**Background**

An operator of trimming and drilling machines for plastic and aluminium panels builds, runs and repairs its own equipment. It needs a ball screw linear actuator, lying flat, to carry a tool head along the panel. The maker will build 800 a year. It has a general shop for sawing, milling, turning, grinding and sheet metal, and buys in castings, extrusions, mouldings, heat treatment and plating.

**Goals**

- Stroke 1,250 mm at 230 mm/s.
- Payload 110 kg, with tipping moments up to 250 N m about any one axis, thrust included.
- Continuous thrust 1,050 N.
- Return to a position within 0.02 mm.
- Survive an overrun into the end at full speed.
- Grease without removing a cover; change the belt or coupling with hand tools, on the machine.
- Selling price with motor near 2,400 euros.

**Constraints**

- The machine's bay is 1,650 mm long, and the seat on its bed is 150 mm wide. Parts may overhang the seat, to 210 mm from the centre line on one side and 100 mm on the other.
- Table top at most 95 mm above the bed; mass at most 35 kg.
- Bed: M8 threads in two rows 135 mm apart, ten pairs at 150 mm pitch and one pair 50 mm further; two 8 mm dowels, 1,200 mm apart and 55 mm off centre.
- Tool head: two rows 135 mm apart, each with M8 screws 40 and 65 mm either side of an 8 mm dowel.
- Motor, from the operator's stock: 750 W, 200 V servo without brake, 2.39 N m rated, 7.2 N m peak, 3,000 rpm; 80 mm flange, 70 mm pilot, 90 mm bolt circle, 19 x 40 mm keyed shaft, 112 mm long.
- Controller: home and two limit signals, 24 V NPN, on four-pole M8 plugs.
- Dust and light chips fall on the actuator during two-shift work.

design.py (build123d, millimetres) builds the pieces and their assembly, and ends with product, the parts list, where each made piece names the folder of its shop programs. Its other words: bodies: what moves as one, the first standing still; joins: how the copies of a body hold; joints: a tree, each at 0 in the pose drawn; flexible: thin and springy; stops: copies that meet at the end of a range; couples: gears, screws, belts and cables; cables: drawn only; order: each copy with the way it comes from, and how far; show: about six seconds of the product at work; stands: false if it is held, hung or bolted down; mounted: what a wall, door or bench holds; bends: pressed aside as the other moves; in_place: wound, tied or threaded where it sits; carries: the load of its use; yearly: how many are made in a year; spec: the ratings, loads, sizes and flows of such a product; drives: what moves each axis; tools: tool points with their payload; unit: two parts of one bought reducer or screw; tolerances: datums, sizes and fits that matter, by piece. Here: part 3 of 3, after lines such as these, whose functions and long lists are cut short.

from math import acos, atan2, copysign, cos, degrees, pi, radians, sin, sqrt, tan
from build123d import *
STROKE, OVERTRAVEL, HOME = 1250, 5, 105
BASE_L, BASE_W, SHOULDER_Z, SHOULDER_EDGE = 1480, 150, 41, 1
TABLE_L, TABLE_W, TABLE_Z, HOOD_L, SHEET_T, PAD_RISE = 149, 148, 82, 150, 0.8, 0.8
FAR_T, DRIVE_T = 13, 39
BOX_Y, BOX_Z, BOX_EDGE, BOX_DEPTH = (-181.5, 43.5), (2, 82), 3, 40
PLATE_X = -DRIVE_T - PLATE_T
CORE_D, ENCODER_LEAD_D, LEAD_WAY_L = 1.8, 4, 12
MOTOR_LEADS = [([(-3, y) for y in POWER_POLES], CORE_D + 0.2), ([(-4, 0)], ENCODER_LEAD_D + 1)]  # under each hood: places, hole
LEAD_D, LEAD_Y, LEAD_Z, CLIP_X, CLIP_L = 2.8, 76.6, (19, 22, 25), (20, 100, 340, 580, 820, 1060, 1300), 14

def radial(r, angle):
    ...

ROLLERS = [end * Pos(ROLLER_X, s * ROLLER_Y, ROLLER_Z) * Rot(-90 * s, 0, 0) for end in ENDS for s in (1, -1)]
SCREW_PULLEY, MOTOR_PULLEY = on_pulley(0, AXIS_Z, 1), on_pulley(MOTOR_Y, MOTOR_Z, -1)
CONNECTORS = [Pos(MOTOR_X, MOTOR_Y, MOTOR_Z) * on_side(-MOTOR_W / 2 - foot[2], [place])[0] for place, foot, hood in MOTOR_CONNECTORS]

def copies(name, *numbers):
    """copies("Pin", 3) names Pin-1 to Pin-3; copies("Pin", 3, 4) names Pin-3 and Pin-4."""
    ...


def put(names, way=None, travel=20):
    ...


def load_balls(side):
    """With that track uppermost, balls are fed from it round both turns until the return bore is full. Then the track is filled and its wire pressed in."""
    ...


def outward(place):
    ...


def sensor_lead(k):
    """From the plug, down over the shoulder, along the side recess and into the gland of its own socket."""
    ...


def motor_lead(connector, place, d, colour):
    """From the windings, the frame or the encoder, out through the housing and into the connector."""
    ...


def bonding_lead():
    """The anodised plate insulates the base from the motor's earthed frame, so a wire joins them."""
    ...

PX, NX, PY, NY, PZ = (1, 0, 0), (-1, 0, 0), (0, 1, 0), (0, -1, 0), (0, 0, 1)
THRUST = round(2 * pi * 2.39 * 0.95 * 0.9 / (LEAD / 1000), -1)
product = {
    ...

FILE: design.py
    # Supply, all from the cabinet, which is left out:
    #   200 V three-phase from the servo drive, 4.8 A rated and 17 A peak: motor, at its power connector (U, V, W, earth).
    #   A 10 A breaker feeds the drive, whose overload monitor guards the windings.
    #   5 V 0.2 A from the drive: encoder, at the rear connector. There is no brake and no fan.
    #   24 V DC 0.11 A through a 1 A fuse: far limit, home and near limit, from the bottom up, each by a four-core lead to its own M8 socket (1 +24 V, 2 mode, 3 0 V, 4 output).
    #   The limits conduct while their beams are clear, so a broken lead stops the axis.
    #   The stop button opens the drive's two torque-off inputs through a safety relay.
    "cables": [*[sensor_lead(k) for k in range(3)], motor_lead(CONNECTORS[1], MOTOR_LEADS[1][0][0], ENCODER_LEAD_D, "black"),
               *[motor_lead(CONNECTORS[0], place, CORE_D, colour) for place, colour in zip(MOTOR_LEADS[0][0], ("green and yellow", "red", "white", "black"))], bonding_lead()],
    "order": [
        put("Base-1"),
        # A spreading roller runs along the channel and presses both raceways home. Their tracks are then ground in the base, in one set-up, and it is washed.
        {"put": ["Raceway-1"], "path": [[0, -15, 0], [0, 0, 50]]},
        {"put": ["Raceway-2"], "path": [[0, 15, 0], [0, 0, 50]]},
        put(copies("Magnet strip", 2), PZ),
        put(copies("Slot nut", 2), PX, 150),
        put(copies("Slot nut", 3, 6), NX, 180),
        put(copies("Sensor bracket", 3), PY),
        put(copies("Bracket screw", 6), PY),
        put(copies("Sensor", 3), PZ),
        put(copies("Sensor screw", 6), PZ),
        {"group": "slider", "steps": [
            put("Slider-1"),
            put("Grease plug-1", NY),
            put(copies("Riser plug", 2), (0, 0, -1)),
            *[step for k, way in ((1, PX), (2, PX), (3, NX), (4, NX)) for step in (
                {"group": f"turn {k}", "steps": [put(f"Turnaround-{k}"), put(f"Return guide-{k}", (-way[0], 0, 0))]}, put(f"@turn {k}", way))],
            put(copies("Turnaround screw", 4), PX, 25),
            put(copies("Turnaround screw", 5, 8), NX, 25),
            *load_balls(0),
            *load_balls(1),
            put(["Ball screw-1", "Ball nut-1"], PX, 280),
            put(copies("Nut screw", 4), PX, 60)]},
        put("@slider", PX, BASE_L + 100),
        {"group": "drive block", "steps": [put("Drive block-1"), put(copies("Bumper", 2), PX), put("Plate dowel-1", NX),
                                           *[put([f"Fixed bearing inner ring-{k}", f"Fixed bearing outer ring-{k}"], NX, 40) for k in (1, 2)],
                                           put("Bearing retainer-1", NX), put(copies("Retainer screw", 4), NX)]},
        put("@drive block", NX, 130),  # its bearings pilot it on the screw's journal
        put(copies("Drive block screw", 4), NX, 45),
        put("Spacer-1", NX, 60),
        put("Lock nut-1", NX, 50),
        {"group": "far block", "steps": [put("Far block-1"), put(copies("Bumper", 3, 4), NX)]},
        put("@far block", PX, 70),
        put(["Floating bearing inner ring-1", "Floating bearing outer ring-1"], PX, 30),
        put(copies("Far block screw", 4), PX, 25),
        put("Circlip-1", PX),
        # Both blocks still float on their screws. With the carriage run up to each in turn, the screw sets it in line, and it is bolted tight.
        # The base is then drilled and reamed through the block's own holes, and two dowels keep the setting.
        put(copies("Block dowel", 2), NX, 55),
        put(copies("Block dowel", 3, 4), PX, 30),
        put("End cap-1", PX),
        {"group": "motor plate", "steps": [put("Motor plate-1"), put(copies("Belt cover dowel", 2), NX), put("Tension block-1", NX),
                                           put(copies("Tension block screw", 2), NX), put("Tension screw-1", PY, 25)]},
        put("@motor plate", NX, 60),
        put(copies("Plate screw", 4), NX, 25),
        {"group": "motor pulley", "steps": [put("Motor pulley-1"), put("Pulley flange-2", NX)]},
        {"group": "motor", "steps": [put(["Motor-1", "Motor shaft-1", "Power connector-1", "Encoder connector-1"]), put("Earth lug-2", PY), put("Earth screw-2", PY),
                                     put("Motor key-1", outward(MOTOR_PULLEY * radial(0, 0))), put("@motor pulley", NX, 40),
                                     *[put(f"Hub screw-{k}", outward(MOTOR_PULLEY * radial(0, a))) for k, a in ((3, 0), (4, 90))]]},
        put("@motor", PX, 60),
        put("Earth lug-1", NY, 10),
        put("Earth screw-1", NY, 12),
        put("Nut plate-1", NX, 40),
        put(copies("Motor bolt", 4), PX, 120),
        put("Screw key-1", outward(SCREW_PULLEY * radial(0, 0))),
        {"group": "screw pulley", "steps": [put("Screw pulley-1"), put("Pulley flange-1", PX)]},
        put("@screw pulley", NX, 40),
        *[put(f"Hub screw-{k}", outward(SCREW_PULLEY * radial(0, a)), 15) for k, a in ((1, 0), (2, 90))],
        {"put": ["Belt-1"], "in_place": "wound"},  # an endless belt, slipped over the flanges before the motor is jacked out and its bolts are tightened
        put("Belt cover-1", NX, 50),
        put(copies("Belt cover screw", 4), PX, 25),
        put(copies("Sensor socket", 3), PX),  # each wired to its lead and plug on the bench
        put(copies("Sensor plug", 2), PX, 10),
        put("Sensor plug-3", NX, 10),
        put(copies("Cable clip", len(CLIP_X)), PY),
        put(copies("Strip guide", 2), PZ, 30),
        put(copies("Guide screw", 4), PZ, 35),
        {"put": ["Dust strip-1"], "path": [[0, 0, 10], [6, 0, 0], [0, 0, 20]]},  # round the heads of the belt cover's screws
        {"put": ["Strip clamp-1"], "path": [[0, 0, 5], [6, 0, 0], [0, 0, 20]]},
        put(copies("Clamp screw", 2), PZ, 30),
        *[{"group": f"rollers {k}", "steps": [put(f"Roller frame-{k}"), put(copies("Roller", 2 * k - 1, 2 * k), (0, 0, -1)),
                                              *[put(f"Roller pin-{j}", outward(ROLLERS[j - 1]), 28) for j in (2 * k - 1, 2 * k)],
                                              put(copies("Roller clip", 4 * k - 3, 4 * k), way, 10)]} for k, way in ((1, PX), (2, NX))],
        put("@rollers 1", PZ),
        put("@rollers 2", PZ),
        put(copies("Frame screw", 4), PZ),
        {"group": "hood", "steps": [put("Carriage cover-1"), put("Ramp cap-1", PX), put(copies("Cap screw", 2), NX, 10), put("Ramp cap-2", NX), put(copies("Cap screw", 3, 4), PX, 10)]},
        put("@hood", PZ, 30),
        put("Port plate-1", NY, 10),
        put("Sensor flag-1", PZ, 35),
        put([*copies("Cover screw", 2), "Grease nipple-1"], NY, 12),
        put([*copies("Cover screw", 3, 4), "Grease nipple-2"], PY, 12),
        put("Strip clamp-2", PZ),  # after a full stroke has settled the strip
        put(copies("Clamp screw", 3, 4), PZ),
    ],
    "tolerances": {"together": [["Base", "Drive block"], ["Base", "Far block"]]},
    "stands": False,
    "mounted": ["Base-1"],  # bolted to the machine's bed through its notches
    "show": [{"move": {"stroke": 400}, "seconds": 1.8}, {"move": {"stroke": STROKE}, "seconds": 3.7}, {"move": {"stroke": 0}, "seconds": 5.5}],
    "spec": {
        "size": [BASE_L + FAR_T - PLATE_X + BOX_DEPTH, None, TABLE_Z],
        "grams": 28000,
        "volts": 200,
        "watts": 750,
        "work": [{"drive": "stroke", "by": "motor", "out": "stroke", "travel": STROKE, "newtons": 1050, "rated": THRUST}],
    },
}
